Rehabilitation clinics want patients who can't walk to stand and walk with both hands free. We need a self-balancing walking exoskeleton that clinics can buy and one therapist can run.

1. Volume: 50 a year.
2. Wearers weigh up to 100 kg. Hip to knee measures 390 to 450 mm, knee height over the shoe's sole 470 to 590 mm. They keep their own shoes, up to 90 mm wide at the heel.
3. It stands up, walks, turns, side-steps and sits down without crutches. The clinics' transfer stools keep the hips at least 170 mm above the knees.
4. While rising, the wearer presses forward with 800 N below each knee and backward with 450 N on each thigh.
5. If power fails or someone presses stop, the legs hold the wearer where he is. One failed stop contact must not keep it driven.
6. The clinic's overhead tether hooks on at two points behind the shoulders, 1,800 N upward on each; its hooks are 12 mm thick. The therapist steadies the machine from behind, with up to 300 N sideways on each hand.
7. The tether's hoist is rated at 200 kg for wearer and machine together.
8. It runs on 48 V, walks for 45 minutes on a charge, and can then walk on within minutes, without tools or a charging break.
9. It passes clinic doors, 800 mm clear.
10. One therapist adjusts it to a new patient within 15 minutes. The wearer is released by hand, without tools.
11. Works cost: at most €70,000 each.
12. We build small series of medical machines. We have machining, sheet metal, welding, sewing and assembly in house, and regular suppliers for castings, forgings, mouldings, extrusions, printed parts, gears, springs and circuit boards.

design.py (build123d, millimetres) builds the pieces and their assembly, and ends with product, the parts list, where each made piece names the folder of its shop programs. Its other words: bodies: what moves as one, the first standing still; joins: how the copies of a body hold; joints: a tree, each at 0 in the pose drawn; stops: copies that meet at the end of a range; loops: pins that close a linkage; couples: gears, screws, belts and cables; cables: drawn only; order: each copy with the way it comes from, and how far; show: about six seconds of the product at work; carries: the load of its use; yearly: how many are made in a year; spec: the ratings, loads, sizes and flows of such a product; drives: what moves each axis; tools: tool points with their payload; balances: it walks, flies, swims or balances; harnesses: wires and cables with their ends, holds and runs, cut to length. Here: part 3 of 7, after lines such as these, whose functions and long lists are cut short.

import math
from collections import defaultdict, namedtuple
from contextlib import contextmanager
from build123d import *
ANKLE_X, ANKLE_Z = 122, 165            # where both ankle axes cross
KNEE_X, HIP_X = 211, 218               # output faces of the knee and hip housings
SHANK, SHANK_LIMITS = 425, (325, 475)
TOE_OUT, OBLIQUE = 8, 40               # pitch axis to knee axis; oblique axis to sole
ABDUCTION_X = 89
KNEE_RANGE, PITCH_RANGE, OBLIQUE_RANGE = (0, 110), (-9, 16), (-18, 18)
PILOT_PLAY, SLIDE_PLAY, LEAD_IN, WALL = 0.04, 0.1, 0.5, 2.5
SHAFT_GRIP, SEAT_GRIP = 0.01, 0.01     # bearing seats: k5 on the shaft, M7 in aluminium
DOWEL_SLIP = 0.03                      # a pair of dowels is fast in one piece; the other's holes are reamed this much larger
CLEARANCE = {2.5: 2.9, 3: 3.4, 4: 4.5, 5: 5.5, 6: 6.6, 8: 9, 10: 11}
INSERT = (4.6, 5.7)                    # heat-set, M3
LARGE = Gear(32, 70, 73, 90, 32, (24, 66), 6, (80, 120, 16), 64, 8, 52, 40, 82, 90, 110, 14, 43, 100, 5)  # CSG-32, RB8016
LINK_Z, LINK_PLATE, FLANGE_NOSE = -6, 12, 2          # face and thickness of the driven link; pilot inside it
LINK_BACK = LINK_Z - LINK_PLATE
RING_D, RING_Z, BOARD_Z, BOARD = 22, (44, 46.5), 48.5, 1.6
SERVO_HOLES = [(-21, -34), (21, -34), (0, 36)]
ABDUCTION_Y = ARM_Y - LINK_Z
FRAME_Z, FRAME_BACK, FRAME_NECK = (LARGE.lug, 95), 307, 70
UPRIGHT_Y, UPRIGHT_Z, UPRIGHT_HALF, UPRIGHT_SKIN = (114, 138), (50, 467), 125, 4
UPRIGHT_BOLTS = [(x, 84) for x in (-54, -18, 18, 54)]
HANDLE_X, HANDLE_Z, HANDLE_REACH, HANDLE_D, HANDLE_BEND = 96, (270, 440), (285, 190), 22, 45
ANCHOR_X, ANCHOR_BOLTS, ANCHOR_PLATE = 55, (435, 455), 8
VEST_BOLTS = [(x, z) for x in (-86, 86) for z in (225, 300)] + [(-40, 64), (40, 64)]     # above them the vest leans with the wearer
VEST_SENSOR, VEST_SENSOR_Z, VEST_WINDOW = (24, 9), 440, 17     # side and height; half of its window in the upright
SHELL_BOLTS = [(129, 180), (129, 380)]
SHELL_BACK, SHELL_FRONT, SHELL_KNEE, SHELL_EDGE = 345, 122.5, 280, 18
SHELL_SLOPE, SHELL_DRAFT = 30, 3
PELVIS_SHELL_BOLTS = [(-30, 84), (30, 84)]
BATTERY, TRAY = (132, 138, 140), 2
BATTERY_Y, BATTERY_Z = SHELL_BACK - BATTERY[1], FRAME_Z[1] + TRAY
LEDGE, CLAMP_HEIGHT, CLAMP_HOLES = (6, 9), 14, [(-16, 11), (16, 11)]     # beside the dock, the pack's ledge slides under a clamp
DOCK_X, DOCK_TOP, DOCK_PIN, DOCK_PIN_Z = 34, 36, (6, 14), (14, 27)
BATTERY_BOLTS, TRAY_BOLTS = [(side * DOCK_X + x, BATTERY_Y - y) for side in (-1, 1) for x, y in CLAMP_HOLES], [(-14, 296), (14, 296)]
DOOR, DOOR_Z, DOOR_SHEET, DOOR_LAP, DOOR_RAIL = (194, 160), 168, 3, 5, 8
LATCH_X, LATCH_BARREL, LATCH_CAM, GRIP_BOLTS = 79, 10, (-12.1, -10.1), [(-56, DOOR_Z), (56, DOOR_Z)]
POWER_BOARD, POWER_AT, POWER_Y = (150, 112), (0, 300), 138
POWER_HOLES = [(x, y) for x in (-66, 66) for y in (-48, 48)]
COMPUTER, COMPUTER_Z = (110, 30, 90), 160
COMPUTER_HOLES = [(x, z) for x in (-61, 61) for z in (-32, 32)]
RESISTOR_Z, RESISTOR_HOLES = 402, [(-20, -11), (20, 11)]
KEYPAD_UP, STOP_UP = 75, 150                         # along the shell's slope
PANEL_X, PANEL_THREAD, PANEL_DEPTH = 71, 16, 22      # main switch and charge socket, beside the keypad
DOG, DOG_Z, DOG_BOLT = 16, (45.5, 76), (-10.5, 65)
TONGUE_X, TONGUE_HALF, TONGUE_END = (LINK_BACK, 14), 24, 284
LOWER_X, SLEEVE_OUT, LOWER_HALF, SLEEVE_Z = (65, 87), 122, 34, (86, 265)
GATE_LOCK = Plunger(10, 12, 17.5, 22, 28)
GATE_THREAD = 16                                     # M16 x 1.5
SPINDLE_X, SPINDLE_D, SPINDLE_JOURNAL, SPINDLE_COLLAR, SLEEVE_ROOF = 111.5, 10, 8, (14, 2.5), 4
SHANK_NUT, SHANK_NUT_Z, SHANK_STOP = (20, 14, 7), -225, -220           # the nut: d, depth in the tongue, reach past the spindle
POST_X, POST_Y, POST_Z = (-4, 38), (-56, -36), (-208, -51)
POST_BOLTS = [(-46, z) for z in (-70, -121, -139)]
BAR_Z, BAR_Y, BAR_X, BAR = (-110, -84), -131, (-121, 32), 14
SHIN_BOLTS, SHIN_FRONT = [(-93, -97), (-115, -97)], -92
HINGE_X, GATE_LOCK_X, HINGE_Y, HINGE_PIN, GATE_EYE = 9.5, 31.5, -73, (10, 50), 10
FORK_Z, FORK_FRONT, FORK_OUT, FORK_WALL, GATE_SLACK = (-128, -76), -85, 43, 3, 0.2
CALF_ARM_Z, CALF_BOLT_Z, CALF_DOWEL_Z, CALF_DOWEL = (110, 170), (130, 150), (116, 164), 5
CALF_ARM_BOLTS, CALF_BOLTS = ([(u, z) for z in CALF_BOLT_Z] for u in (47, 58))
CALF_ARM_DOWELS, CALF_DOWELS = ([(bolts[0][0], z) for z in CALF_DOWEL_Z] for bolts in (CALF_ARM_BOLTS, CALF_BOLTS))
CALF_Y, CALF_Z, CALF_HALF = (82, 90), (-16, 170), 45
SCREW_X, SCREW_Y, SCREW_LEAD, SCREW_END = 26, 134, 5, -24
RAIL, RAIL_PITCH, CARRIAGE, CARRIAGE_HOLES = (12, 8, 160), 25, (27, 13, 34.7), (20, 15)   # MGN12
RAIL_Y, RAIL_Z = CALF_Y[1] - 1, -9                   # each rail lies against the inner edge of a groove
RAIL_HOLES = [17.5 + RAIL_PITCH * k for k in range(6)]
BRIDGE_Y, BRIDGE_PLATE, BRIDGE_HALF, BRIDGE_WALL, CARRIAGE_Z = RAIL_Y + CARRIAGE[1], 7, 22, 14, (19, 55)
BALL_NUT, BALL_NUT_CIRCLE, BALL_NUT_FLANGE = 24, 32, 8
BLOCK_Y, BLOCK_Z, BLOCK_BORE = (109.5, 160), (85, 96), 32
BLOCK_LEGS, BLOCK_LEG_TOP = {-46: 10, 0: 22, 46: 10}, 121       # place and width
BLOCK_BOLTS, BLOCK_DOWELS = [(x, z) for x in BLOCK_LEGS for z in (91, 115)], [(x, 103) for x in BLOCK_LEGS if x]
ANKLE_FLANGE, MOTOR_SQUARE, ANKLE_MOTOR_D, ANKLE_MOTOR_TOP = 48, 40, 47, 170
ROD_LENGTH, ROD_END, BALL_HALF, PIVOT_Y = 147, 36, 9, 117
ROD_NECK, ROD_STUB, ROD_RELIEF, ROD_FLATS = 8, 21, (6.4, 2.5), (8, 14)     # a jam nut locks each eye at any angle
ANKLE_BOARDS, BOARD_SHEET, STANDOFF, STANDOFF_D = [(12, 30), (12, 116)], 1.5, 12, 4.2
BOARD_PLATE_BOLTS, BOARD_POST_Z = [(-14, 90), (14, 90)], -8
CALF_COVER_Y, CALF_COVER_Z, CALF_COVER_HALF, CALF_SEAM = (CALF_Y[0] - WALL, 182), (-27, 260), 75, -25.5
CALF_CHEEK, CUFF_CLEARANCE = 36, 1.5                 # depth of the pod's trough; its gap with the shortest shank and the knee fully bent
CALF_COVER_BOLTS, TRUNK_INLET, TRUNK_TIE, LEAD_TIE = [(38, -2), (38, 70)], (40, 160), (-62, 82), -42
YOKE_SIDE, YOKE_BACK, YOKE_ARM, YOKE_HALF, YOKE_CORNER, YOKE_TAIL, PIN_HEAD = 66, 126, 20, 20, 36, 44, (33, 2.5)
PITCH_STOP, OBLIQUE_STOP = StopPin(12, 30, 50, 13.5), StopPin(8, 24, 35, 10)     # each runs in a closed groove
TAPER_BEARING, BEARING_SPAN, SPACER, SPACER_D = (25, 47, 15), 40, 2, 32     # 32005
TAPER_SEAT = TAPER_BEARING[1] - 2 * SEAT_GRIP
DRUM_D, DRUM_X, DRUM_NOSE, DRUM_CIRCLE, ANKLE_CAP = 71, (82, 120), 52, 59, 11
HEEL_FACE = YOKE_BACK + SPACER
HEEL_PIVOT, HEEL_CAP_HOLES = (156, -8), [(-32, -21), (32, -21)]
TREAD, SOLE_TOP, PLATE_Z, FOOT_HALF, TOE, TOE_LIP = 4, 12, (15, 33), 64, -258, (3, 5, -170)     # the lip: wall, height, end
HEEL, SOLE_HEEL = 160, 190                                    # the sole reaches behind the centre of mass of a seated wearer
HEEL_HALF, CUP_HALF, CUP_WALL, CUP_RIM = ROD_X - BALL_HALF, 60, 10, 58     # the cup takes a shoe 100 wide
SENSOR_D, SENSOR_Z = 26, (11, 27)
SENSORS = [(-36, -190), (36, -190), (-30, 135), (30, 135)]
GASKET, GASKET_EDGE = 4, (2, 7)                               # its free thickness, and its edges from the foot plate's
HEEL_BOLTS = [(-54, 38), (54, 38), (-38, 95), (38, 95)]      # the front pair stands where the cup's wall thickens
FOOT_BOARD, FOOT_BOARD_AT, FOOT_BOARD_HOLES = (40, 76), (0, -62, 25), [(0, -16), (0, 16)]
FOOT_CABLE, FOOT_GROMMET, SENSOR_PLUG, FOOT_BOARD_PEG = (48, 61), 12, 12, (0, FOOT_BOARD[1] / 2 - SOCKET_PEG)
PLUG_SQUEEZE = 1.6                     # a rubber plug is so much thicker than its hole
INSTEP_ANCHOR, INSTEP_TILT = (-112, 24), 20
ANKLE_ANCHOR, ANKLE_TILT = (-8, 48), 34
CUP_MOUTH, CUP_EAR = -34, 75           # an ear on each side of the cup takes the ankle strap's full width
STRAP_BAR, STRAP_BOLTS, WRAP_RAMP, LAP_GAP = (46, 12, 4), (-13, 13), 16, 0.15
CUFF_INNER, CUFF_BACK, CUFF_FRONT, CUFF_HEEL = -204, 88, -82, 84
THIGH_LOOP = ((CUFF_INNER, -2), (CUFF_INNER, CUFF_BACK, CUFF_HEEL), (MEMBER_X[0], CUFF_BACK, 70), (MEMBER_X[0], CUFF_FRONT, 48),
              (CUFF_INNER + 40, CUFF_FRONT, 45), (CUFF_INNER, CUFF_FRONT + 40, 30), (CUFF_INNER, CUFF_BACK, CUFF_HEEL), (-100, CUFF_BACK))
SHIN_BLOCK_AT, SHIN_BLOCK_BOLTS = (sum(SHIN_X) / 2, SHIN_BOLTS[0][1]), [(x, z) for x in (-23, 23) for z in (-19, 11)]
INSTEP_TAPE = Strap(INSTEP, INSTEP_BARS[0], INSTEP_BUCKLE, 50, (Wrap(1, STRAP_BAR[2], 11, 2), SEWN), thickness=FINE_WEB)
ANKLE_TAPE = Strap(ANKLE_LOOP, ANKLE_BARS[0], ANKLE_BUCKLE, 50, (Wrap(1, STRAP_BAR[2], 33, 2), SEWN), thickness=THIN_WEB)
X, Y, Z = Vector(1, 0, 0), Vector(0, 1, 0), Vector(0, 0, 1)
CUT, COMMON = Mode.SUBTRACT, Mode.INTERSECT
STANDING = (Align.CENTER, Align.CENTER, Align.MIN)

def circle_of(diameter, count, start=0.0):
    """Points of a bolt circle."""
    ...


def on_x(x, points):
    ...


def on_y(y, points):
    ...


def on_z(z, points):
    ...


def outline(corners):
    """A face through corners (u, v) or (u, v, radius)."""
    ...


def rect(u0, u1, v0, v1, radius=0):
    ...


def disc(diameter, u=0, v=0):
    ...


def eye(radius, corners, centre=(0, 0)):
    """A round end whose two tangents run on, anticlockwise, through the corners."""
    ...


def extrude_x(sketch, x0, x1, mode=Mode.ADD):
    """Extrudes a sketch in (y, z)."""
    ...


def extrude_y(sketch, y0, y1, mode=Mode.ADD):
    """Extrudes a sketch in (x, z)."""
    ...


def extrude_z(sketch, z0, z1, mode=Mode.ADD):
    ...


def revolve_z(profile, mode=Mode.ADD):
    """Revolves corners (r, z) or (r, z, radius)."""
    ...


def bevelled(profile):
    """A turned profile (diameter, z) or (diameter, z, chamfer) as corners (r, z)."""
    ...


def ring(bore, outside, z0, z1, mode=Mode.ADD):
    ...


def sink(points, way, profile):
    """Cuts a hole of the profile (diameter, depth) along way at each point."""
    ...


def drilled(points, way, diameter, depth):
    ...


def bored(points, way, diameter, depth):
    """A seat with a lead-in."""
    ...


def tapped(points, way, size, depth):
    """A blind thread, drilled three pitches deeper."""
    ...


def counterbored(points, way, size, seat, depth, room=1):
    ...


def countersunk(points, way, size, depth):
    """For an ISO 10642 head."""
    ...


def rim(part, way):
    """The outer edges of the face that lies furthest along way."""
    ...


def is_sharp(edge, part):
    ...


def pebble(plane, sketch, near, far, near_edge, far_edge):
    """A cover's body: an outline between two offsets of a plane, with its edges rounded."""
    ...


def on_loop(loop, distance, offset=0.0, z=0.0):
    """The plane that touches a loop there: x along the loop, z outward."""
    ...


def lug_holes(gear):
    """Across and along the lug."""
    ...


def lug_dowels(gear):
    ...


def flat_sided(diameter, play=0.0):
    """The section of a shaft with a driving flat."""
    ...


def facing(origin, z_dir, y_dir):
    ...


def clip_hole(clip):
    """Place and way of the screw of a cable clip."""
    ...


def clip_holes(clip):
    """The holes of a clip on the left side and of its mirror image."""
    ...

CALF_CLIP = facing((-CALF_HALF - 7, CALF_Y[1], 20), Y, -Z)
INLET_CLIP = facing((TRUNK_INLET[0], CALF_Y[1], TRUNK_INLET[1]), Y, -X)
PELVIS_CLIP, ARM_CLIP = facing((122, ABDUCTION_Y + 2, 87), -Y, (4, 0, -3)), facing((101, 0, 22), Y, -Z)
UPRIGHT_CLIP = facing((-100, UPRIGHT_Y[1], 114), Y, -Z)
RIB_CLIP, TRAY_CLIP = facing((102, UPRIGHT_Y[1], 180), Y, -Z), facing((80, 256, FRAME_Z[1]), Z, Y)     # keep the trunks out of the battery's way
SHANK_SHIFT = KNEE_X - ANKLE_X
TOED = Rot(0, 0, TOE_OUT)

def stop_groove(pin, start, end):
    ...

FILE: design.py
def make_shank_nut():
    """A barrel nut that stands in the tongue; origin on the spindle, which runs along y."""
    d, depth, reach = SHANK_NUT
    foot = TONGUE_X[1] + SHANK_SHIFT - depth - SPINDLE_X
    with BuildPart() as p:
        revolve_z(bevelled([(0, foot), (d - PILOT_PLAY, foot, LEAD_IN), (d - PILOT_PLAY, reach, LEAD_IN), (0, reach)]))
        drilled([(0, -d / 2, 0)], Y, SPINDLE_D, d)
    return p.part


def make_plunger_body(plunger):
    bore, thread = plunger.pin + 0.1, GATE_THREAD
    with BuildPart() as p:
        ring(bore, thread, -plunger.thread, 0)
        ring(bore, thread + 1, 0, plunger.barrel)
        extrude_z(outline(circle_of(thread + 5, 6)) - disc(bore), 0, 4)
    return p.part


def make_plunger_pin(plunger):
    tip, neck, pin, knob = -plunger.thread - plunger.lift, plunger.barrel, plunger.pin / 2, plunger.knob / 2
    with BuildPart() as p:
        revolve_z([(0, tip), (pin, tip, 0.6), (pin, neck), (8, neck), (9, neck + 4, 2), (knob, neck + 4, 1.5), (knob, neck + 9, 2.5), (0, neck + 9)])
    return p.part


def make_knee_dog():
    """Hard stop against overextension and beyond full flexion."""
    (low, high), half = DOG_Z, DOG / 2
    with BuildPart() as p:
        extrude_x(outline([(-half, low, 2.6), (half, low, 2.6), (half, high, 3.2), (-half, high, 3.2)]), LINK_BACK + 0.5, LINK_Z + 0.5)
        drilled(on_y(-half, [DOG_BOLT]), Y, 5, DOG)
    return p.part


def make_shin_post():
    """Its fork carries the gate's hinge pin and lock."""
    inner, outer = POST_X
    floor = HINGE_Y + GATE_LOCK_X - HINGE_X + GATE_EYE + 0.4
    with BuildPart() as p:
        extrude_y(rect(inner, outer, *POST_Z, 7), *POST_Y)
        extrude_y(rect(inner, FORK_OUT, *FORK_Z, 2), FORK_FRONT, POST_Y[0])
        extrude_y(rect(inner - 1, FORK_OUT + 1, BAR_Z[0] - SLIDE_PLAY, BAR_Z[1] + SLIDE_PLAY), FORK_FRONT, POST_Y[0], CUT)
        chamfer(p.edges().group_by(Axis.Y)[0], 1)
        extrude_y(rect(inner + FORK_WALL, outer + 9, BAR_Z[0] - SLIDE_PLAY, BAR_Z[1] + SLIDE_PLAY, 4.2), POST_Y[0], floor, CUT)
        drilled([(HINGE_X, HINGE_Y, FORK_Z[0])], Z, HINGE_PIN[0], FORK_Z[1] - FORK_Z[0])
        drilled([(GATE_LOCK_X, HINGE_Y, FORK_Z[0])], Z, GATE_THREAD, BAR_Z[0] - FORK_Z[0])
        tapped(on_x(inner, POST_BOLTS), X, 6, 13)
    return p.part

def make_shin_bar():
    """Its heel meets the post when the gate is shut, its tail when it is open."""
    (end, side), front, back, tail, heel = BAR_X, HINGE_Y - GATE_EYE, HINGE_Y + GATE_EYE, GATE_LOCK_X + GATE_EYE, POST_Y[0] - GATE_SLACK
    with BuildPart() as p:
        extrude_z(outline([(tail, back, GATE_EYE), (tail, front + 3, GATE_EYE), (side, BAR_Y, 36), (end, BAR_Y, 4), (end, BAR_Y + BAR, 4),
                           (side - BAR + 2, BAR_Y + BAR, 18), (side - BAR + 5, front - 7, 11), (POST_X[0] - 3, front + 3, 8), (POST_X[0] - 3, heel, 3),
                           (POST_X[0] + FORK_WALL, heel, 4), (HINGE_X, back, 12)]), *BAR_Z)
        chamfer(rim(p, Z) + rim(p, -Z), 2.5)
        drilled([(HINGE_X, HINGE_Y, BAR_Z[0])], Z, HINGE_PIN[0] + 0.1, BAR_Z[1] - BAR_Z[0])
        drilled([(GATE_LOCK_X, HINGE_Y, BAR_Z[0])], Z, GATE_LOCK.pin + 0.2, BAR_Z[1] - BAR_Z[0])
        tapped(on_y(BAR_Y + BAR, SHIN_BOLTS), -Y, 5, 8)
    return p.part


def make_shin_block():
    """Between the bar and the shin shell; origin between its screws."""
    half = (SHIN_BOLTS[0][0] - SHIN_BOLTS[1][0]) / 2
    with BuildPart() as p:
        add(pebble(Plane.XY, rect(-36, 36, -24, 15, 10), 0, 7, 0, 3))
        extrude_z(rect(-22, 22, -12, 12, 6), 0, SHIN_FRONT - BAR_Y - BAR)
        drilled([(-half, 0, 0), (half, 0, 0)], Z, CLEARANCE[5], 30)
        drilled(on_z(0, SHIN_BLOCK_BOLTS), Z, INSERT[0] - 0.05, 7)
    return p.part


# ======================================================================== ankle actuators

def make_calf_arm():
    """Carries the actuators behind the calf"""
    seat = lambda x, y=CALF_Y[0]: tuple(Vector(x, y).rotate(Axis.Z, TOE_OUT))[:2]
    with BuildPart() as p:
        extrude_z(outline([(LOWER_X[0], LOWER_HALF + 3), (LOWER_X[0], 66, 20), seat(70), seat(46), (LOWER_X[0] - 19, 58, 30),
                           (LOWER_X[0] - 19, LOWER_HALF + 3, 8)]), *CALF_ARM_Z)
        tapped(on_x(LOWER_X[0], CALF_ARM_BOLTS), -X, 6, 13)
        tapped([q.rotate(Axis.Z, TOE_OUT) for q in on_y(CALF_Y[0], CALF_BOLTS)], -Y.rotate(Axis.Z, TOE_OUT), 6, 14)
        drilled(on_x(LOWER_X[0], CALF_ARM_DOWELS), -X, CALF_DOWEL + DOWEL_SLIP, 7)
        drilled([q.rotate(Axis.Z, TOE_OUT) for q in on_y(CALF_Y[0], CALF_DOWELS)], -Y.rotate(Axis.Z, TOE_OUT), CALF_DOWEL, 7)
    return p.part


def rail_holes():
    return [(x, RAIL_Z + z) for x in (-SCREW_X, SCREW_X) for z in RAIL_HOLES]


def make_calf_frame():
    (low, high), half, wide = CALF_Z, CALF_HALF, max(BLOCK_LEGS) + 7
    with BuildPart() as p:
        extrude_y(outline([(-half, low, 10), (half, low, 10), (half, 66, 12), (wide, 80, 12), (wide, CALF_ARM_Z[0], 9), (70, CALF_ARM_Z[0], 6), (70, high, 6),
                           (-wide, high, 6), (-wide, 46, 12), (-half - 19, 32, 6), (-half - 19, 12, 6), (-half, 8, 9)]), *CALF_Y)
        for side in (-1, 1):
            edge = SCREW_X - RAIL[0] / 2
            extrude_y(rect(side * edge, side * (edge + RAIL[0] + 1), low, high), RAIL_Y, CALF_Y[1], CUT)
        covers = [(side * x, z) for side in (-1, 1) for x, z in CALF_COVER_BOLTS]
        drilled(on_y(CALF_Y[1], rail_holes() + covers) + clip_hole(CALF_CLIP)[0] + clip_hole(INLET_CLIP)[0], -Y, 3, 8)
        countersunk(on_y(CALF_Y[0], BLOCK_BOLTS), Y, 5, 8)
        countersunk([(0, CALF_Y[0], BOARD_POST_Z)], Y, 4, 8)
        drilled(on_y(CALF_Y[0], CALF_BOLTS), Y, CLEARANCE[6], 8)
        drilled(on_y(CALF_Y[0], CALF_DOWELS), Y, CALF_DOWEL + DOWEL_SLIP, 8)
        drilled(on_y(CALF_Y[0], BLOCK_DOWELS), Y, CALF_DOWEL, 8)
    return p.part


def motor_holes():
    return [(x * MOTOR_SQUARE / 2, y * MOTOR_SQUARE / 2) for x in (-1, 1) for y in (-1, 1)]


def make_screw_block():
    """A shelf for both motors on three legs, the outer two dowelled; the carriages pass between the legs."""
    (low, high), half = BLOCK_Z, max(x + width / 2 for x, width in BLOCK_LEGS.items())
    with BuildPart() as p:
        extrude_z(rect(-half, half, *BLOCK_Y), low, high)
        for x, width in BLOCK_LEGS.items():
            extrude_y(rect(x - width / 2, x + width / 2, low, BLOCK_LEG_TOP), CALF_Y[1], BLOCK_Y[0])
        fillet(p.edges().filter_by(Axis.Z).group_by(Axis.Y)[-1], 4)
        for x in (-SCREW_X, SCREW_X):
            bored([(x, SCREW_Y, high)], -Z, BLOCK_BORE, high - low)
            drilled([(x + u, SCREW_Y + v, high) for u, v in motor_holes()], -Z, 4, high - low)
        tapped(on_y(CALF_Y[1], BLOCK_BOLTS), Y, 5, 14)
        drilled(on_y(CALF_Y[1], BLOCK_DOWELS), Y, CALF_DOWEL + DOWEL_SLIP, 7)
        tapped(on_y(BLOCK_Y[1], BOARD_PLATE_BOLTS), -Y, 4, 8)
    return p.part


def carriage_holes(z=0.0):
    return [(x * CARRIAGE_HOLES[0] / 2, z + k * CARRIAGE_HOLES[1] / 2) for x in (-1, 1) for k in (-1, 1)]


def make_bridge():
    """Ties two rail sliders to the ball nut and the rod; origin at the height of the rod's pivot."""
    half, top = BRIDGE_WALL / 2, BRIDGE_Y + BRIDGE_PLATE
    with BuildPart() as p:
        extrude_y(rect(-14, 14, 0, CARRIAGE_Z[1] + 13, 3), BRIDGE_Y, top)
        extrude_z(rect(-BRIDGE_HALF, BRIDGE_HALF, BRIDGE_Y, SCREW_Y + 15), -half, half)
        bored([(0, SCREW_Y, -half)], Z, BALL_NUT, BRIDGE_WALL)
        drilled([(x, SCREW_Y + y, -half) for x, y in circle_of(BALL_NUT_CIRCLE, 2)], Z, 4, BRIDGE_WALL)
        for side in (-1, 1):
            tapped([(side * BRIDGE_HALF, PIVOT_Y, 0)], -side * X, 8, 14)
        countersunk(on_y(top, [q for z in CARRIAGE_Z for q in carriage_holes(z)]), -Y, 3, BRIDGE_PLATE)
    return p.part


def make_rod():
    """Origin at the upper pivot. A spanner holds its flats while the jam nuts are tightened."""
    top, bottom, (neck, relief), (flats, width) = -ROD_END - ROD_NECK, ROD_END + ROD_NECK - ROD_LENGTH, ROD_RELIEF, ROD_FLATS
    stub = lambda z, way: [(10, z, LEAD_IN), (neck, z), (neck, z + relief * way), (8, z + relief * way), (8, z + ROD_STUB * way, 0.8), (0, z + ROD_STUB * way)]
    with BuildPart() as p:
        revolve_z(bevelled(stub(bottom, -1)[::-1] + stub(top, 1)))
        for side in (-1, 1):
            extrude_z(rect(-6, 6, side * flats / 2, side * 6), (-ROD_LENGTH - width) / 2, (width - ROD_LENGTH) / 2, CUT)
    return p.part


def ankle_board(at):
    """A servo board behind the ball screws, parts inward and plugs to the inner side."""
    return facing((at[0], BLOCK_Y[1] + STANDOFF, at[1]), Y, X)


def standoff_places():
    return [(ankle_board(at) * Pos(x, y, -STANDOFF)) for at in ANKLE_BOARDS for x, y in SERVO_HOLES]


def make_board_plate():
    """Carries both ankle boards; the trunk and the longest motor lead are tied to its fingers."""
    x, z = TRUNK_TIE
    with BuildPart() as p:
        extrude_z(outline([(-28, CALF_Z[0] + 2, 5), (20, CALF_Z[0] + 2, 5), (53, 20, 5), (53, 124, 5), (30, 143, 5), (-28, 143, 5),
                           (-28, z - 5, 2), (x - 3, z - 5), (x - 3, z - 13, 3), (-28, z - 13, 2)]), 0, BOARD_SHEET)
        for finger in (x, LEAD_TIE):
            extrude_z(rect(finger - 3, finger + 3, z - 10, z + 8, 2), 0, BOARD_SHEET)
        drilled([(s.position.X, s.position.Z, 0) for s in standoff_places()], Z, STANDOFF_D, BOARD_SHEET)
        drilled(on_z(0, BOARD_PLATE_BOLTS + [(0, BOARD_POST_Z)]), Z, CLEARANCE[4], BOARD_SHEET)
    return p.part


def make_board_post():
    with BuildPart() as p:
        extrude_z(outline(circle_of(8, 6, 30)), 0, BLOCK_Y[1] - CALF_Y[1])
        drilled([(0, 0, 0)], Z, 4, 10)
        drilled([(0, 0, BLOCK_Y[1] - CALF_Y[1])], -Z, 4, 10)
    return p.part


def calf_pod(inset):
    """The pod's body: its floor rises over the yoke, and its top is a trough for the thigh cuff of a seated wearer"""
    (front, back), (low, high), w = CALF_COVER_Y, CALF_COVER_Z, CALF_COVER_HALF - inset
    (inner, depth, heel), (outer, _, corner), cheek = *THIGH_LOOP[1:3], CUFF_BACK - CALF_CHEEK
    seated = TOED.inverse() * Pos(HIP_X - ANKLE_X, 0, SHANK_LIMITS[0]) * Rot(-KNEE_RANGE[1], 0, 0)
    cuff = outline([(inner - 40, -100), (inner - 40, cheek), (inner + 47 - CALF_CHEEK, cheek, 12), (inner + 47, depth, heel),
                    (outer - 40, depth, corner), (outer + 40, depth - 80), (outer + 40, -100)])
    flank = [(w - 10, low + inset, 24 - inset), (w, low + 36, 100 - inset), (w, high, 0)]
    with BuildPart() as p:
        add(pebble(Plane.XZ, outline(flank + [(-x, z, r) for x, z, r in flank[::-1]]), inset - back, -front - inset, 10 - inset, 8 - inset))
        extrude(seated * Face(cuff.outer_wire().offset_2d(CUFF_CLEARANCE + inset)), 300, dir=Plane(seated).z_dir, mode=CUT)
        if not inset:
            fillet([edge for edge in p.edges() if is_sharp(edge, p.part)], 3)
        extrude_x(outline([(front - 1, low + 8 + inset), (front + 39, low - 4 + inset), (front - 1, low - 4 + inset)]), -w - 1, w + 1, CUT)
    return p.part


def make_calf_cover(side):
    """One half of the pod behind the calf: side 1 is the outer half."""
    front, (low, high), inlet = CALF_COVER_Y[0], CALF_COVER_Z, TRUNK_INLET[1]
    with BuildPart() as p:
        add(calf_pod(0))
        add(calf_pod(WALL), mode=CUT)
        extrude_z(rect(-side * 100, CALF_SEAM + side * 0.2, 0, 200), low - 1, high + 1, CUT)
        extrude_z(rect(side * 44, side * 90, CALF_Y[1] - 3, 144, 4), low - 1, 8, CUT)       # the rod swings here
        extrude_z(rect(-50, 50, PIVOT_Y - 12, PIVOT_Y + 1), low - 1, low + 6, CUT)          # and passes here as the cover slides on
        if side > 0:
            extrude_y(rect(CALF_SEAM, 90, CALF_ARM_Z[0] - 1, CALF_ARM_Z[1] + 1), front - 1, CALF_Y[0] + 3, CUT)
            extrude_x(rect(front - 9, CALF_Y[1] + 9, inlet - 5, inlet + 5, 4.9), 60, 90, CUT)
        drilled(on_y(front, [(side * x, z) for x, z in CALF_COVER_BOLTS]), Y, CLEARANCE[3], WALL)
    return p.part


# ---- bought parts of an actuator; origin on the ball screw's axis unless they ride on the rail

def make_rail():
    with BuildPart() as p:
        extrude_z(rect(-RAIL[0] / 2, RAIL[0] / 2, 0, RAIL[1]), 0, RAIL[2])
        for side in (-1, 1):
            extrude_z(rect(side * 5, side * 7, 4.5, 6.5), 0, RAIL[2], CUT)
        counterbored([(0, RAIL[1], z) for z in RAIL_HOLES], -Y, 3, 4.5, RAIL[1])
    return p.part


def make_rail_slider():
    width, height, length = CARRIAGE
    way = [(6.1, 2), (6.1, 4.6), (5.1, 4.6), (5.1, 6.4), (6.1, 6.4), (6.1, 8.1)]
    with BuildPart() as p:
        extrude_z(rect(-width / 2, width / 2, 3, height) - outline(way + [(-x, y) for x, y in way[::-1]]), -length / 2, length / 2)
        drilled(on_y(height, carriage_holes()), -Y, 3, 4)
    return p.part


def make_ball_screw():
    """It is the motor's own shaft."""
    neck, top = BLOCK_Z[0] - 0.2, BLOCK_Z[1] + 29.8
    with BuildPart() as p:
        revolve_z(bevelled([(0, SCREW_END), (12, SCREW_END, 1), (12, neck), (10, neck), (10, top), (0, top)]))
    return p.part


def make_ball_nut():
    face, under = -BRIDGE_WALL / 2, -BRIDGE_WALL / 2 - BALL_NUT_FLANGE
    with BuildPart() as p:
        ring(0, BALL_NUT - PILOT_PLAY, face, -face)
        extrude_z(disc(42) & rect(-21, 21, -14, 14), under, face)
        drilled([(0, 0, under)], Z, 12.1, 30)
        counterbored(on_z(under, circle_of(BALL_NUT_CIRCLE, 2)), Z, 4, 4, BALL_NUT_FLANGE)
    return p.part


def make_ankle_motor():
    """Its boss holds the screw's thrust bearings."""
    (nose, face), boss, d = BLOCK_Z, BLOCK_BORE - PILOT_PLAY, ANKLE_MOTOR_D
    with BuildPart() as p:
        with BuildSketch(Plane.XY.offset(face)):
            RectangleRounded(ANKLE_FLANGE, ANKLE_FLANGE, 4)
        extrude(amount=6)
        revolve_z(bevelled([(0, nose), (boss, nose, LEAD_IN), (boss, face), (d, face), (d, face + 48), (d - 1, face + 48),
                            (d - 1, ANKLE_MOTOR_TOP, 5), (0, ANKLE_MOTOR_TOP)]))
        drilled([(0, 0, nose)], Z, 10.2, face + 30 - nose)
        drilled(on_z(face, motor_holes()), Z, CLEARANCE[4], 6)
    return p.part


def make_rod_end():
    """The ball's bore lies along x, the shank points to -z."""
    with BuildPart() as p:
        extrude_x(eye(12, [(-5, -20), (5, -20)]), -4, 4)
        revolve_z(bevelled([(0, -ROD_END), (12.5, -ROD_END), (12.5, -21), (7, -16), (0, -16)]))
        Sphere(8.6, mode=CUT)
        drilled([(0, 0, -ROD_END)], Z, 8, 15)
    return p.part


def make_rod_ball():
    with BuildPart() as p:
        Sphere(8.5, rotation=(0, 90, 0))
        extrude_x(disc(10.4), -BALL_HALF, BALL_HALF)
        extrude_x(disc(8.05), -BALL_HALF, BALL_HALF, CUT)
    return p.part


# ======================================================================== ankle and foot

def make_ankle_drum():
    """Cartridge of the pitch bearings; z is the distance from the ankle along the pitch axis."""
    first, (seat, top), bore, width = YOKE_SIDE + SPACER, DRUM_X, TAPER_SEAT, TAPER_BEARING[2]
    with BuildPart() as p:
        revolve_z(bevelled([(bore, first, LEAD_IN), (DRUM_NOSE - PILOT_PLAY, first, LEAD_IN), (DRUM_NOSE - PILOT_PLAY, seat), (DRUM_D, seat), (DRUM_D, top, LEAD_IN),
                            (bore, top, LEAD_IN), (bore, first + BEARING_SPAN - width), (bore - 5, first + BEARING_SPAN - width), (bore - 5, first + width), (bore, first + width)]))
        counterbored(on_z(top, circle_of(DRUM_CIRCLE, 6)), -Z, 4, 8, top - seat)
        tapped(on_z(top, circle_of(DRUM_CIRCLE, 2, 90)), -Z, 3, 8)
    return p.part


def make_ankle_cap():
    with BuildPart() as p:
        revolve_z([(22, 0), (DRUM_D / 2, 0), (DRUM_D / 2, ANKLE_CAP - 2, 4), (12, ANKLE_CAP, 100), (0, ANKLE_CAP), (0, ANKLE_CAP - 3), (22, ANKLE_CAP - 4)])
        for seam in (1.5, 4.5):
            ring(DRUM_D - 1.6, DRUM_D + 1, seam, seam + 1, CUT)
        counterbored(on_z(ANKLE_CAP, circle_of(DRUM_CIRCLE, 2, 90)), -Z, 3, ANKLE_CAP - 4, ANKLE_CAP)
    return p.part


def make_yoke():
    """Reaches round the heel from the pitch pin to the oblique pin. It carries the pitch stop; the oblique stop runs in its tail."""
    side, back, arm, half, (head, recess) = YOKE_SIDE, YOKE_BACK, YOKE_ARM, YOKE_HALF, PIN_HEAD
    cut, inner_cut = YOKE_CORNER, YOKE_CORNER + arm * math.tan(math.pi / 8)                 # the outer rod passes this corner
    with BuildPart() as p:
        extrude_z(outline([(side, -half), (side, back - cut, 30), (side - cut, back, 30), (-YOKE_TAIL, back), (-YOKE_TAIL, back - arm + 7, 3), (-26, back - arm, 12),
                           (side - inner_cut, back - arm, 12), (side - arm, back - inner_cut, 12), (side - arm, -half)]), -half, half)
        fillet(p.edges().filter_by(Axis.X).group_by(Axis.Y)[0], half - 1)
        extrude_y(rect(-YOKE_TAIL, 2 * side, -half, half, 10), -2 * half, back + 1, COMMON)
        for at, way in (((side - arm, 0, 0), X), ((0, back - arm, 0), Y)):
            sink([at], way, [(head + 1, -2), (head + 1, recess), (TAPER_BEARING[0] + 1, recess), (TAPER_BEARING[0], recess + LEAD_IN), (TAPER_BEARING[0], arm)])
        drilled([(side, PITCH_STOP.radius, 0)], -X, PITCH_STOP.d, arm)
        extrude_y(stop_groove(OBLIQUE_STOP, *(180 + angle for angle in OBLIQUE_RANGE)), HEEL_FACE - OBLIQUE_STOP.proud - 0.5, back, CUT)
    return p.part


PIN_THREAD = (SPACER + BEARING_SPAN - 1, SPACER + BEARING_SPAN + 8)


def make_ankle_pin():
    """Pressed into the yoke; origin on the yoke's outer face."""
    d, (start, end), (head, recess) = TAPER_BEARING[0], PIN_THREAD, PIN_HEAD
    with BuildPart() as p:
        revolve_z(bevelled([(12, -YOKE_ARM), (head, -YOKE_ARM, LEAD_IN), (head, recess - YOKE_ARM), (d + 0.04, recess - YOKE_ARM), (d + 0.04, -1),
                            (d + SHAFT_GRIP, 0), (d + SHAFT_GRIP, start - 4), (d, start - 3), (d - 2.2, start - 3), (d - 2.2, start), (d, start), (d, end, 1), (12, end)]))
    return p.part


def make_bearing_spacer(grinding_stock=0):
    """Between the inner rings. It is ground to its own measured pair for 0.03 of preload, and lets the nut clamp pin and yoke solid."""
    bore, low, high = TAPER_BEARING[0] + 0.1, -grinding_stock, BEARING_SPAN - 2 * TAPER_BEARING[2] + grinding_stock
    edge = 0.3 + grinding_stock
    with BuildPart() as p:
        revolve_z(bevelled([(bore, low, edge), (SPACER_D, low, edge), (SPACER_D, high, edge), (bore, high, edge)]))
    return p.part


def make_lock_nut():
    with BuildPart() as p:
        revolve_z(bevelled([(25, 0), (32, 0), (38, 2), (38, 7), (25, 7)]))
        with PolarLocations(19, 4):
            Box(4, 5, 7, align=STANDING, mode=CUT)
    return p.part


YOKE_ON_FOOT = Pos(0, 0, ANKLE_Z) * Rot(-OBLIQUE, 0, 0)
INSTEP_HOOP, ANKLE_HOOP = (Pos(0, *anchor) * Rot(90 + tilt, 0, 0) for anchor, tilt in ((INSTEP_ANCHOR, INSTEP_TILT), (ANKLE_ANCHOR, ANKLE_TILT)))


def strap_holes(hoop, anchor):
    """The screws of a foot strap's bar, as (y, z)."""
    return [tuple((hoop * Pos(on_loop(anchor.loop, anchor.start, 0, z).origin)).position)[1:] for z in STRAP_BOLTS]


def heel_point(x, along, above):
    return (YOKE_ON_FOOT * Pos(x, along, above)).position


def make_heel_bracket():
    """Heel cup with the housing of the oblique bearings and the pivots of both rods. Stop pin and cable take the holes of the inner side."""
    front, back, base, barrel, ear, mouth = HEEL_FACE, HEEL_FACE + BEARING_SPAN, PLATE_Z[1], 29, HEEL_PIVOT[1] + 9, CUP_MOUTH
    down, stops = Plane(YOKE_ON_FOOT).y_dir, (-OBLIQUE_STOP.radius, OBLIQUE_STOP.radius)
    side = lambda along, above: tuple(heel_point(0, along, above))[1:]
    level = lambda along, z: side(along, (z - heel_point(0, along, 0).Z) / math.cos(math.radians(OBLIQUE)))
    with BuildSketch() as shoulders:
        flank = [(70, 50), (70, ear), (HEEL_HALF, ear), (stops[1] + 4, OBLIQUE_STOP.d, 8)]
        add(outline(flank + [(-x, *rest) for x, *rest in flank[::-1]]))
        Circle(barrel, mode=CUT)
        fillet(shoulders.vertices().filter_by(lambda v: abs(v.X) < barrel and abs(v.Y - OBLIQUE_STOP.d) < 0.01), 6.5)
    with BuildPart() as p:
        extrude_x(outline([(20, base), level(back, base), side(back, barrel + 3), side(front, barrel + 3), (*level(front, CUP_RIM), 6.5), (20, CUP_RIM)]), -HEEL_HALF, HEEL_HALF)
        extrude_x(outline([(mouth, base), (86, base), (74, CUP_RIM, 6), (14, CUP_RIM, 7), (0, CUP_EAR + 3, 8), (mouth, CUP_RIM - 3, 10)]), -CUP_HALF, CUP_HALF)
        extrude(YOKE_ON_FOOT * (Plane.XZ.offset(1 - front) * shoulders.sketch), BEARING_SPAN + 2, dir=down, mode=CUT)
        extrude_z(rect(CUP_WALL - CUP_HALF, CUP_HALF - CUP_WALL, -80, 68, 44), base, CUP_RIM + 5, CUT)
        extrude_z(rect(CUP_WALL - CUP_HALF, CUP_HALF - CUP_WALL, -80, 20), base, CUP_EAR + 3, CUT)
        bored([heel_point(0, front, 0)], down, TAPER_SEAT, TAPER_BEARING[2])
        bored([heel_point(0, back, 0)], -down, TAPER_SEAT, TAPER_BEARING[2])
        drilled([heel_point(0, back, 0)], -down, TAPER_BEARING[1] - 5, BEARING_SPAN)
        drilled([heel_point(x, front, 0) for x in stops], down, OBLIQUE_STOP.d, OBLIQUE_STOP.length - OBLIQUE_STOP.proud + 1)
        tapped([heel_point(x, back, above) for x, above in HEEL_CAP_HOLES], -down, 3, 6)
        tapped(on_z(base, HEEL_BOLTS), Z, 6, 12)
        for hand in (-1, 1):
            tapped([heel_point(hand * HEEL_HALF, *HEEL_PIVOT)], -hand * X, 8, 14)
            drilled(on_x(hand * CUP_HALF, strap_holes(ANKLE_HOOP, ANKLE_TAPE)), -hand * X, 4, CUP_WALL)
            drilled([(hand * FOOT_CABLE[0], FOOT_CABLE[1], base)], Z, FOOT_GROMMET, CUP_RIM - base)
    return p.part


def make_sealing_plug(bore):
    """Origin under its collar."""
    with BuildPart() as p:
        revolve_z(bevelled([(bore, -8), (FOOT_GROMMET + PLUG_SQUEEZE, -8, 1.5), (FOOT_GROMMET + PLUG_SQUEEZE, 0),
                            (FOOT_GROMMET + 3, 0), (FOOT_GROMMET + 3, 1.5, 1), (bore, 1.5)]))
    return p.part


def make_heel_cap():
    with BuildPart() as p:
        add(pebble(Plane.XY, disc(52), 0, 12, 0, 5))
        extrude_z(outline([(-37, -26, 4), (37, -26, 4), (37, -16, 4), (20, 5), (-20, 5), (-37, -16, 4)]), 0, 3)
        drilled([(0, 0, 0)], Z, 44, 9.5)
        drilled(on_z(0, HEEL_CAP_HOLES), Z, CLEARANCE[3], 3)
    return p.part


def foot_outline(inset=0):
    half, tip, heel = FOOT_HALF - inset, TOE + inset, HEEL - inset
    flank = [(half, tip, 60 - inset), (half, 80, 60), (half - 8, heel, 18 - inset)]
    return outline(flank + [(-x, y, r) for x, y, r in flank[::-1]])


def make_foot_plate():
    """The shoe stands on it; its pockets take the force sensors and their board."""
    (under, top), half, roof, (wall, lip, lip_end) = PLATE_Z, FOOT_HALF, SENSOR_Z[1], TOE_LIP
    bay = [(54, -208, 14), (54, -150, 14), (27, -135, 14), (27, 34, 8), (56, 50, 7), (56, 70, 7), (16, 80, 8), (16, 108, 8), (46, 120, 12), (46, 151, 12)]
    with BuildPart() as p:
        extrude_z(foot_outline(), under, top)
        extrude_z((foot_outline() - foot_outline(wall)) & rect(-half, half, TOE, lip_end), top, top + lip)
        chamfer(rim(p, Z), 1)
        extrude_z(rect(-17, 17, 106, HEEL + 12, 11), top - 3, top, CUT)                     # under the heel cap
        extrude_z(outline(bay + [(-x, y, r) for x, y, r in bay[::-1]]), under, roof, CUT)
        posts = [(x + FOOT_BOARD_AT[0], y + FOOT_BOARD_AT[1], FOOT_BOARD_AT[2]) for x, y in FOOT_BOARD_HOLES]
        with Locations(*posts):
            Cylinder(3.5, roof - FOOT_BOARD_AT[2], align=STANDING)
        drilled(posts, Z, 3, 8)
        countersunk(on_z(top, SENSORS), -Z, 5, top - roof)
        counterbored(on_z(under, HEEL_BOLTS), Z, 6, 8, top - under)
        for hand in (-1, 1):
            drilled([(hand * FOOT_CABLE[0], FOOT_CABLE[1], top)], -Z, FOOT_GROMMET, top - roof)
            tapped(on_x(hand * half, strap_holes(INSTEP_HOOP, INSTEP_TAPE)), -hand * X, 4, 9)
    return p.part


def make_sole_gasket():
    """Closed-cell foam keeps water and grit from the sensors, and is too soft to take their load."""
    with BuildPart() as p:
        extrude_z(foot_outline(GASKET_EDGE[0]) - foot_outline(GASKET_EDGE[1]), 0, GASKET)
    return p.part


def sole_outline():
    half = FOOT_HALF - 1
    return outline([(-half, TOE + 4, 38), (half, TOE + 4, 38), (half, 80, 60), (half - 11, SOLE_HEEL, 24), (11 - half, SOLE_HEEL, 24), (-half, 80, 60)])


def make_sole_plate():
    with BuildPart() as p:
        extrude_z(sole_outline(), TREAD, SOLE_TOP)
        chamfer(rim(p, Z), 1)
        drilled(on_z(SOLE_TOP, SENSORS), -Z, SENSOR_D + 0.2, SOLE_TOP - SENSOR_Z[0])
        countersunk(on_z(TREAD, SENSORS), Z, 5, SOLE_TOP - TREAD)
    return p.part


def make_tread():
    with BuildPart() as p:
        extrude_z(sole_outline(), 0, TREAD)
        drilled(on_z(0, SENSORS), Z, 12, TREAD)                                             # the sole's screws come out through these
    return p.part


def make_force_sensor():
    low, high = SENSOR_Z
    with BuildPart() as p:
        revolve_z(bevelled([(0, low), (SENSOR_D, low), (SENSOR_D, high - 2, 1), (12, high - 2), (12, high), (0, high)]))
        drilled([(0, 0, low)], Z, 5, 6.5)
        drilled([(0, 0, high)], -Z, 5, 7.5)
    return p.part


# ======================================================================== back unit

def frame_points(points):
    """Holes of both abduction drives' lugs, on the pelvis frame."""
    return [(side * ABDUCTION_X + across, ABDUCTION_Y + along) for side in (1, -1) for across, along in points]


def make_pelvis_frame():
    (under, top), front, half = FRAME_Z, UPRIGHT_Y[1], ABDUCTION_X + LARGE.lug_width / 2 - 3
    with BuildPart() as p:
        wing = [(FRAME_NECK, front), (FRAME_NECK, ABDUCTION_Y + 2, 12), (half, ABDUCTION_Y + 2, 6), (half, FRAME_BACK, 8)]
        extrude_z(outline(wing + [(-c[0], *c[1:]) for c in wing[::-1]]), under, top)
        extrude_z(rect(-44, 44, 204, 284, 12), under, top - 5, CUT)
        counterbored(on_z(top, frame_points(lug_holes(LARGE))), -Z, 8, 9, top - under)
        drilled(on_z(under, frame_points(lug_dowels(LARGE))), Z, LARGE.dowel + DOWEL_SLIP, 6)
        tapped(on_y(front, UPRIGHT_BOLTS), Y, 8, 18)
        tapped(on_y(FRAME_BACK, PELVIS_SHELL_BOLTS), -Y, 4, 10)
        tapped(on_z(top, BATTERY_BOLTS), -Z, 5, 11)
        tapped(on_z(top, TRAY_BOLTS), -Z, 3, 9)
        for clip in (PELVIS_CLIP, TRAY_CLIP):
            tapped(*clip_holes(clip), 3, 6)
    return p.part


def upright_bosses():
    """Tapped bosses in the upright's pocket: places and height."""
    floor = UPRIGHT_Y[0] + UPRIGHT_SKIN
    return [([(POWER_AT[0] + x, POWER_AT[1] + z) for x, z in POWER_HOLES], POWER_Y),
            ([(x, COMPUTER_Z + z) for x, z in COMPUTER_HOLES], floor + 8)]


def shell_screws(side, depth=0):
    """Where the back shell's screws bear on its drafted side, and their way in."""
    draft = math.radians(SHELL_DRAFT)
    way = Vector(-side * math.cos(draft), -math.sin(draft))
    return [Vector(side * (UPRIGHT_HALF + SLIDE_PLAY + WALL + (UPRIGHT_Y[1] - y) * math.tan(draft)), y, z) + way * depth for y, z in SHELL_BOLTS], way

def make_upright():
    """Ribbed back plate: carries vest and tether in front, handles and the electronics behind."""
    (front, back), (low, high), half = UPRIGHT_Y, UPRIGHT_Z, UPRIGHT_HALF
    floor = front + UPRIGHT_SKIN
    with BuildPart() as p:
        extrude_y(outline([(-FRAME_NECK, low, 20), (FRAME_NECK, low, 20), (half, 115, 30), (half, high, SHELL_EDGE), (-half, high, SHELL_EDGE), (-half, 115, 30)]), front, back)
        for z0, z1 in ((106, 214), (236, 364)):
            extrude_y(rect(-81, 81, z0, z1, 9), floor, back, CUT)
        for side in (-1, 1):
            for z0, z1 in ((124, 166), (194, 252), (288, 366)):
                extrude_y(rect(side * 93, side * (half - 6), z0, z1, 9), floor, back, CUT)
            extrude_y(rect(side * ANCHOR_X - 15.2, side * ANCHOR_X + 15.2, ANCHOR_BOLTS[0] - 12.2, high + 20, 7), front, front + ANCHOR_PLATE, CUT)
        extrude_y(rect(-VEST_WINDOW, VEST_WINDOW, VEST_SENSOR_Z - VEST_WINDOW, VEST_SENSOR_Z + VEST_WINDOW, 9), front, back, CUT)
        for places, top in upright_bosses():
            for x, z in places:
                extrude_y(disc(7, x, z), floor, top)
            tapped(on_y(top, places), -Y, 3, 7)
        tapped([(x, back, RESISTOR_Z + z) for x, z in RESISTOR_HOLES], -Y, 3, 8)
        counterbored(on_y(front, UPRIGHT_BOLTS), Y, 8, 9, back - front)
        counterbored([(side * HANDLE_X, front, z) for side in (-1, 1) for z in HANDLE_Z], Y, 8, 9, back - front)
        drilled([(side * ANCHOR_X, front, z) for side in (-1, 1) for z in ANCHOR_BOLTS], Y, 8, back - front)
        tapped(on_y(front, VEST_BOLTS), Y, 5, 10)
        tapped(*clip_hole(UPRIGHT_CLIP), 3, 6)
        tapped(*clip_holes(RIB_CLIP), 3, 6)
        for side in (-1, 1):
            tapped(*shell_screws(side, WALL), 4, 10)
    return p.part


def handle_corners():
    return [(0, HANDLE_Z[0]), (HANDLE_REACH[0], HANDLE_Z[0], HANDLE_BEND), (HANDLE_REACH[1], HANDLE_Z[1], HANDLE_BEND), (0, HANDLE_Z[1])]


def make_handle():
    with BuildPart() as p:
        with BuildLine(Plane.YZ):
            FilletPolyline(*[c[:2] for c in handle_corners()], radius=HANDLE_BEND)
        with BuildSketch(Plane((0, 0, HANDLE_Z[0]), z_dir=Y)):
            Circle(HANDLE_D / 2)
        sweep()
        tapped([(0, 0, z) for z in HANDLE_Z], Y, 8, 18)
    return p.part


def make_tether_anchor():
    with BuildPart() as p:
        extrude_z(outline([(-15, ANCHOR_BOLTS[0] - 12, 7), (15, ANCHOR_BOLTS[0] - 12, 7), (15, 515, 14.5), (-15, 515, 14.5)]), 0, ANCHOR_PLATE)
        drilled([(0, 500, 0)], Z, 16, ANCHOR_PLATE)
        countersunk([(0, z, ANCHOR_PLATE) for z in ANCHOR_BOLTS], -Z, 8, ANCHOR_PLATE)
    return p.part


SLOPE_UP = Z.rotate(Axis.X, SHELL_SLOPE)
SLOPE = facing((0, SHELL_BACK, SHELL_KNEE), SLOPE_UP.cross(X), SLOPE_UP)
KEYPAD_AT, STOP_AT = SLOPE * Pos(0, KEYPAD_UP), SLOPE * Pos(0, STOP_UP)
SWITCH_AT, CHARGE_AT = SLOPE * Pos(PANEL_X, KEYPAD_UP), SLOPE * Pos(-PANEL_X, KEYPAD_UP)


def hood(inset, front=SHELL_FRONT, low=FRAME_Z[1] + 0.3):
    """The back shell's outer form; at an inset of one wall, its inner one, which seats on the upright's back edge."""
    draft, slope = math.tan(math.radians(SHELL_DRAFT)), math.radians(SHELL_SLOPE)
    grown = lambda y: WALL - inset + SLIDE_PLAY + (UPRIGHT_Y[1] - y) * draft
    back, knee, top = SHELL_BACK - inset, SHELL_KNEE - inset * math.tan(slope / 2), UPRIGHT_Z[1]
    brow = back - (top + grown(back) - knee) / (1 / math.tan(slope) - draft)
    with BuildPart() as p:
        extrude_x(outline([(0, 0), (back, 0), (back, knee, 80 - inset), (brow, top + grown(brow), 50 - inset), (0, top + grown(0))]), -200, 200)
        extrude_z(outline([(side * (UPRIGHT_HALF + grown(y)), y) for side, y in ((1, 0), (1, 400), (-1, 400), (-1, 0))]), 0, 500, COMMON)
        fillet(p.edges().filter_by(lambda e: abs(e.center().X) > 1 and min(e.center().Y, e.center().Z) > 1), SHELL_EDGE - inset)
        extrude_x(rect(front, 400, low, 500), -200, 200, COMMON)
    return p.part


def make_back_shell(trimmed=True):
    half, low, high = DOOR[0] / 2 - DOOR_LAP, FRAME_Z[1] - 10, BATTERY_Z + BATTERY[2] + 1
    with BuildPart() as p:
        add(hood(0))
        add(hood(WALL), mode=CUT)
        if trimmed:
            extrude_y(rect(-half, half, low, high, 7), SHELL_BACK - 5, SHELL_BACK + 1, CUT)
            extrude(KEYPAD_AT * rect(-45.3, 45.3, -22.3, 22.3, 3), 5, both=True, mode=CUT)
            extrude(STOP_AT * disc(22.3), 5, both=True, mode=CUT)                           # IEC 60947-5-1 panel hole
            for place in (SWITCH_AT, CHARGE_AT):
                extrude(place * disc(PANEL_THREAD + 0.3), 5, both=True, mode=CUT)
            for side in (-1, 1):
                drilled([(side * HANDLE_X, UPRIGHT_Y[1], z) for z in HANDLE_Z], Y, HANDLE_D + 2, 250)
                drilled(*shell_screws(side), CLEARANCE[4], WALL + 1)
                for k in range(5):                                                          # warm air leaves here
                    extrude(STOP_AT * rect(side * 28, side * 72, 10 * k - 22.5, 10 * k - 17.5, 2.4), 5, both=True, mode=CUT)
    return p.part


def make_door_rail():
    """Glued inside the back shell over the opening, it keeps the battery down in its tray."""
    half, low = BATTERY[0] / 2 + 6, BATTERY_Z + BATTERY[2] + 0.5
    with BuildPart() as p:
        extrude_z(rect(-half, half, low, low + 16, 3), 0, DOOR_RAIL)
    return p.part


def make_battery_door():
    half, height = DOOR[0] / 2, DOOR[1] / 2
    with BuildPart() as p:
        extrude_z(rect(-half, half, DOOR_Z - height, DOOR_Z + height, 10), 0, DOOR_SHEET)
        for x in (-LATCH_X, LATCH_X):
            extrude_z(Pos(x, DOOR_Z) * Rot(0, 0, 90) * latch_barrel(0.3), 0, DOOR_SHEET, CUT)
            for z in (DOOR_Z + side * rise for side in (-1, 1) for rise in range(25, 62, 9)):       # air inlet
                extrude_z(rect(x - 10, x + 10, z - 2, z + 2, 1.9), 0, DOOR_SHEET, CUT)
        drilled(on_z(0, GRIP_BOLTS), Z, CLEARANCE[5], DOOR_SHEET)
    return p.part


def make_battery_grip():
    (foot, _), bow = GRIP_BOLTS[1], 50
    flank = [(bow - 8, 32, 8), (bow - 8, 0), (foot + 7, 0), (foot + 7, CLAMP_HEIGHT, 2), (bow, CLAMP_HEIGHT), (bow, 40, 14)]
    with BuildPart() as p:
        extrude_z(outline(flank + [(-x, *rest) for x, *rest in flank[::-1]]), DOOR_Z - 9, DOOR_Z + 9)
        drilled(on_y(0, GRIP_BOLTS), Y, CLEARANCE[5], CLAMP_HEIGHT)
    return p.part


def latch_barrel(play=0.0):
    """The double D of a 16 mm cam latch."""
    return disc(PANEL_THREAD + play) & rect(-7 - play / 2, 7 + play / 2, -10, 10)


def make_latch_body():
    """Origin on the door's outer face."""
    with BuildPart() as p:
        extrude_z(latch_barrel(), -LATCH_BARREL, 0)
        revolve_z(bevelled([(0, 0), (20, 0), (20, 3, 1), (0, 3)]))
        drilled([(0, 0, 3)], -Z, 8.1, LATCH_BARREL + 3)
    return p.part


def make_latch_knob():
    with BuildPart() as p:
        revolve_z(bevelled([(0, LATCH_CAM[1]), (8, LATCH_CAM[1]), (8, 3), (15, 3), (15, 6, 1), (0, 6)]))
        extrude_x(rect(-11, 11, 5, 22, 4), -2, 2)
        extrude_z(flat_sided(7), *LATCH_CAM)
        drilled([(0, 0, LATCH_CAM[0])], Z, 4, 9)
    return p.part


def make_latch_cam():
    """Cranked, so that it bears behind the back shell's wall."""
    (back, face), nose = LATCH_CAM, -DOOR_SHEET - WALL
    with BuildPart() as p:
        extrude_x(outline([(-6, face), (13.5, face), (13.5, nose), (20, nose), (20, back, 2), (-6, back)]), -6, 6)
        chamfer(p.edges().filter_by(Axis.Y).group_by(Axis.Z)[-1], 2)          # lead-in
        extrude_z(flat_sided(7, SLIDE_PLAY), back, face, CUT)
    return p.part


def make_pelvis_shell():
    """Wraps both abduction drives."""
    half, top = ABDUCTION_X + LARGE.radius + 5, FRAME_Z[1]
    def tub(inset):
        w, low = half - inset, inset - LARGE.radius - 5
        shape = outline([(-w, low, 74 - inset), (w, low, 74 - inset), (w, 50 - 0.3 * inset, 70 - inset), (w - 65, 160), (65 - w, 160), (-w, 50 - 0.3 * inset, 70 - inset)])
        return pebble(Plane.XZ, shape, inset - SHELL_BACK, -ABDUCTION_Y - 1, 22 - inset, 0)
    with BuildPart() as p:
        add(tub(0))
        add(tub(WALL), mode=CUT)
        split(bisect_by=Plane.XY.offset(top), keep=Keep.BOTTOM)
        for x, z in PELVIS_SHELL_BOLTS:
            extrude_y(disc(13, x, z), FRAME_BACK, SHELL_BACK - 1)
        counterbored(on_y(SHELL_BACK, PELVIS_SHELL_BOLTS), -Y, 4, SHELL_BACK - FRAME_BACK - 4, SHELL_BACK - FRAME_BACK)
    return p.part


TRAY_Y, TRAY_SIDE = (BATTERY_BOLTS[0][1] - 8, SHELL_BACK - 5), 40


def make_battery_tray():
    half = BATTERY[0] / 2 + 0.5
    with BuildPart() as p:
        extrude_y(outline([(-half - TRAY, TRAY_SIDE), (-half - TRAY, 0, 2 * TRAY), (half + TRAY, 0, 2 * TRAY), (half + TRAY, TRAY_SIDE),
                           (half, TRAY_SIDE), (half, TRAY, TRAY), (-half, TRAY, TRAY), (-half, TRAY_SIDE)]), *TRAY_Y)
        drilled(on_z(0, BATTERY_BOLTS), Z, CLEARANCE[5], TRAY)
        countersunk(on_z(TRAY, TRAY_BOLTS), -Z, 3, TRAY)
    return p.part


def make_battery():
    (width, depth, height), tip = BATTERY, BATTERY_Y - LEDGE[0] + 0.5
    with BuildPart() as p:
        extrude_y(rect(-width / 2, width / 2, 0, height, 6), BATTERY_Y, BATTERY_Y + depth)
        extrude_x(outline([(tip, 0), (BATTERY_Y, 0), (BATTERY_Y, LEDGE[1]), (tip + 3, LEDGE[1]), (tip, LEDGE[1] - 1.5)]), -DOCK_X - 24, 24 - DOCK_X)
        drilled([(DOCK_X, BATTERY_Y, z) for z in DOCK_PIN_Z], Y, DOCK_PIN[0], DOCK_PIN[1] + 1)
        drilled([(x, SHELL_BACK, z - BATTERY_Z) for x, z in GRIP_BOLTS], -Y, 5, 10)
    return p.part


def make_battery_dock():
    """Its pins are dead while the pack is out."""
    pin, length = DOCK_PIN
    with BuildPart() as p:
        extrude_z(rect(-28, 28, 0, 17, 3), 0, CLAMP_HEIGHT)
        extrude_z(rect(-10, 10, 0, 17, 2), 0, DOCK_TOP)
        for z in DOCK_PIN_Z:
            extrude_y(disc(pin, 0, z), -length, 0)
        chamfer(p.edges().group_by(Axis.Y)[0], 1.5)
        drilled(on_z(0, CLAMP_HOLES), Z, CLEARANCE[5], CLAMP_HEIGHT)
    return p.part


def make_battery_clamp():
    with BuildPart() as p:
        extrude_z(rect(-28, 28, 0.5, 17, 3), 0, CLAMP_HEIGHT)
        extrude_z(rect(-30, 30, 0, LEDGE[0]), 0, LEDGE[1], CUT)
        drilled(on_z(0, CLAMP_HOLES), Z, CLEARANCE[5] + 0.5, CLAMP_HEIGHT)
    return p.part


def make_computer():
    width, depth, height = COMPUTER
    with BuildPart() as p:
        extrude_y(rect(-width / 2, width / 2, -height / 2, height / 2, 4), 0, depth)
        extrude_y(rect(-66, 66, -38, 38, 3), 0, 2)
        for x in range(-44, 45, 8):
            extrude_y(rect(x - 2, x + 2, -height, height), depth - 5, depth, CUT)
        drilled(on_y(0, COMPUTER_HOLES), Y, CLEARANCE[3], 2)
    return p.part


def make_brake_resistor():
    with BuildPart() as p:
        extrude_x(rect(0, 15, -7.5, 7.5, 2), -25, 25)
        extrude_y(rect(-25, 25, -14.5, 14.5), 0, 2)
        drilled(on_y(0, RESISTOR_HOLES), Y, CLEARANCE[3], 2)
    return p.part


def make_keypad():
    with BuildPart() as p:
        add(pebble(Plane.XY, rect(-56, 56, -30, 30, 8), 0, 3, 0, 1.5))
        extrude_z(rect(-45, 45, -22, 22, 3), -10, 0)
        extrude_z(rect(-36, 36, 4, 22, 2), 2.5, 3, CUT)
        with Locations(*[(x, -13, 3) for x in range(-40, 41, 20)]):
            Cylinder(7, 1, align=STANDING)
    return p.part


def make_stop_button():
    with BuildPart() as p:
        revolve_z([(0, -32), (11, -32), (11, 0), (15, 0), (15, 8), (9, 8), (9, 14), (20, 14, 1), (20, 25, 6), (0, 25)])
    return p.part


def make_panel_part(recess):
    """A round switch, or with a recess a socket."""
    face = -recess if recess else 3.5
    with BuildPart() as p:
        revolve_z(bevelled([(0, -PANEL_DEPTH), (PANEL_THREAD, -PANEL_DEPTH), (PANEL_THREAD, 0), (20, 0), (20, 2.5, 1), (12, 2.5), (12, face), (0, face)]))
    return p.part


def make_panel_nut(thread):
    with BuildPart() as p:
        ring(thread, thread + 7, -WALL - 5, -WALL)
    return p.part


def make_board(size, holes, bores=()):
    """bores: (diameter, x, y) for the pegs and thick leads of its parts."""
    with BuildPart() as p:
        with BuildSketch():
            RectangleRounded(*size, 3)
            with Locations(*holes):
                Circle(1.6, mode=CUT)
            for bore in bores:
                add(disc(*bore), mode=CUT)
        extrude(amount=BOARD)
    return p.part
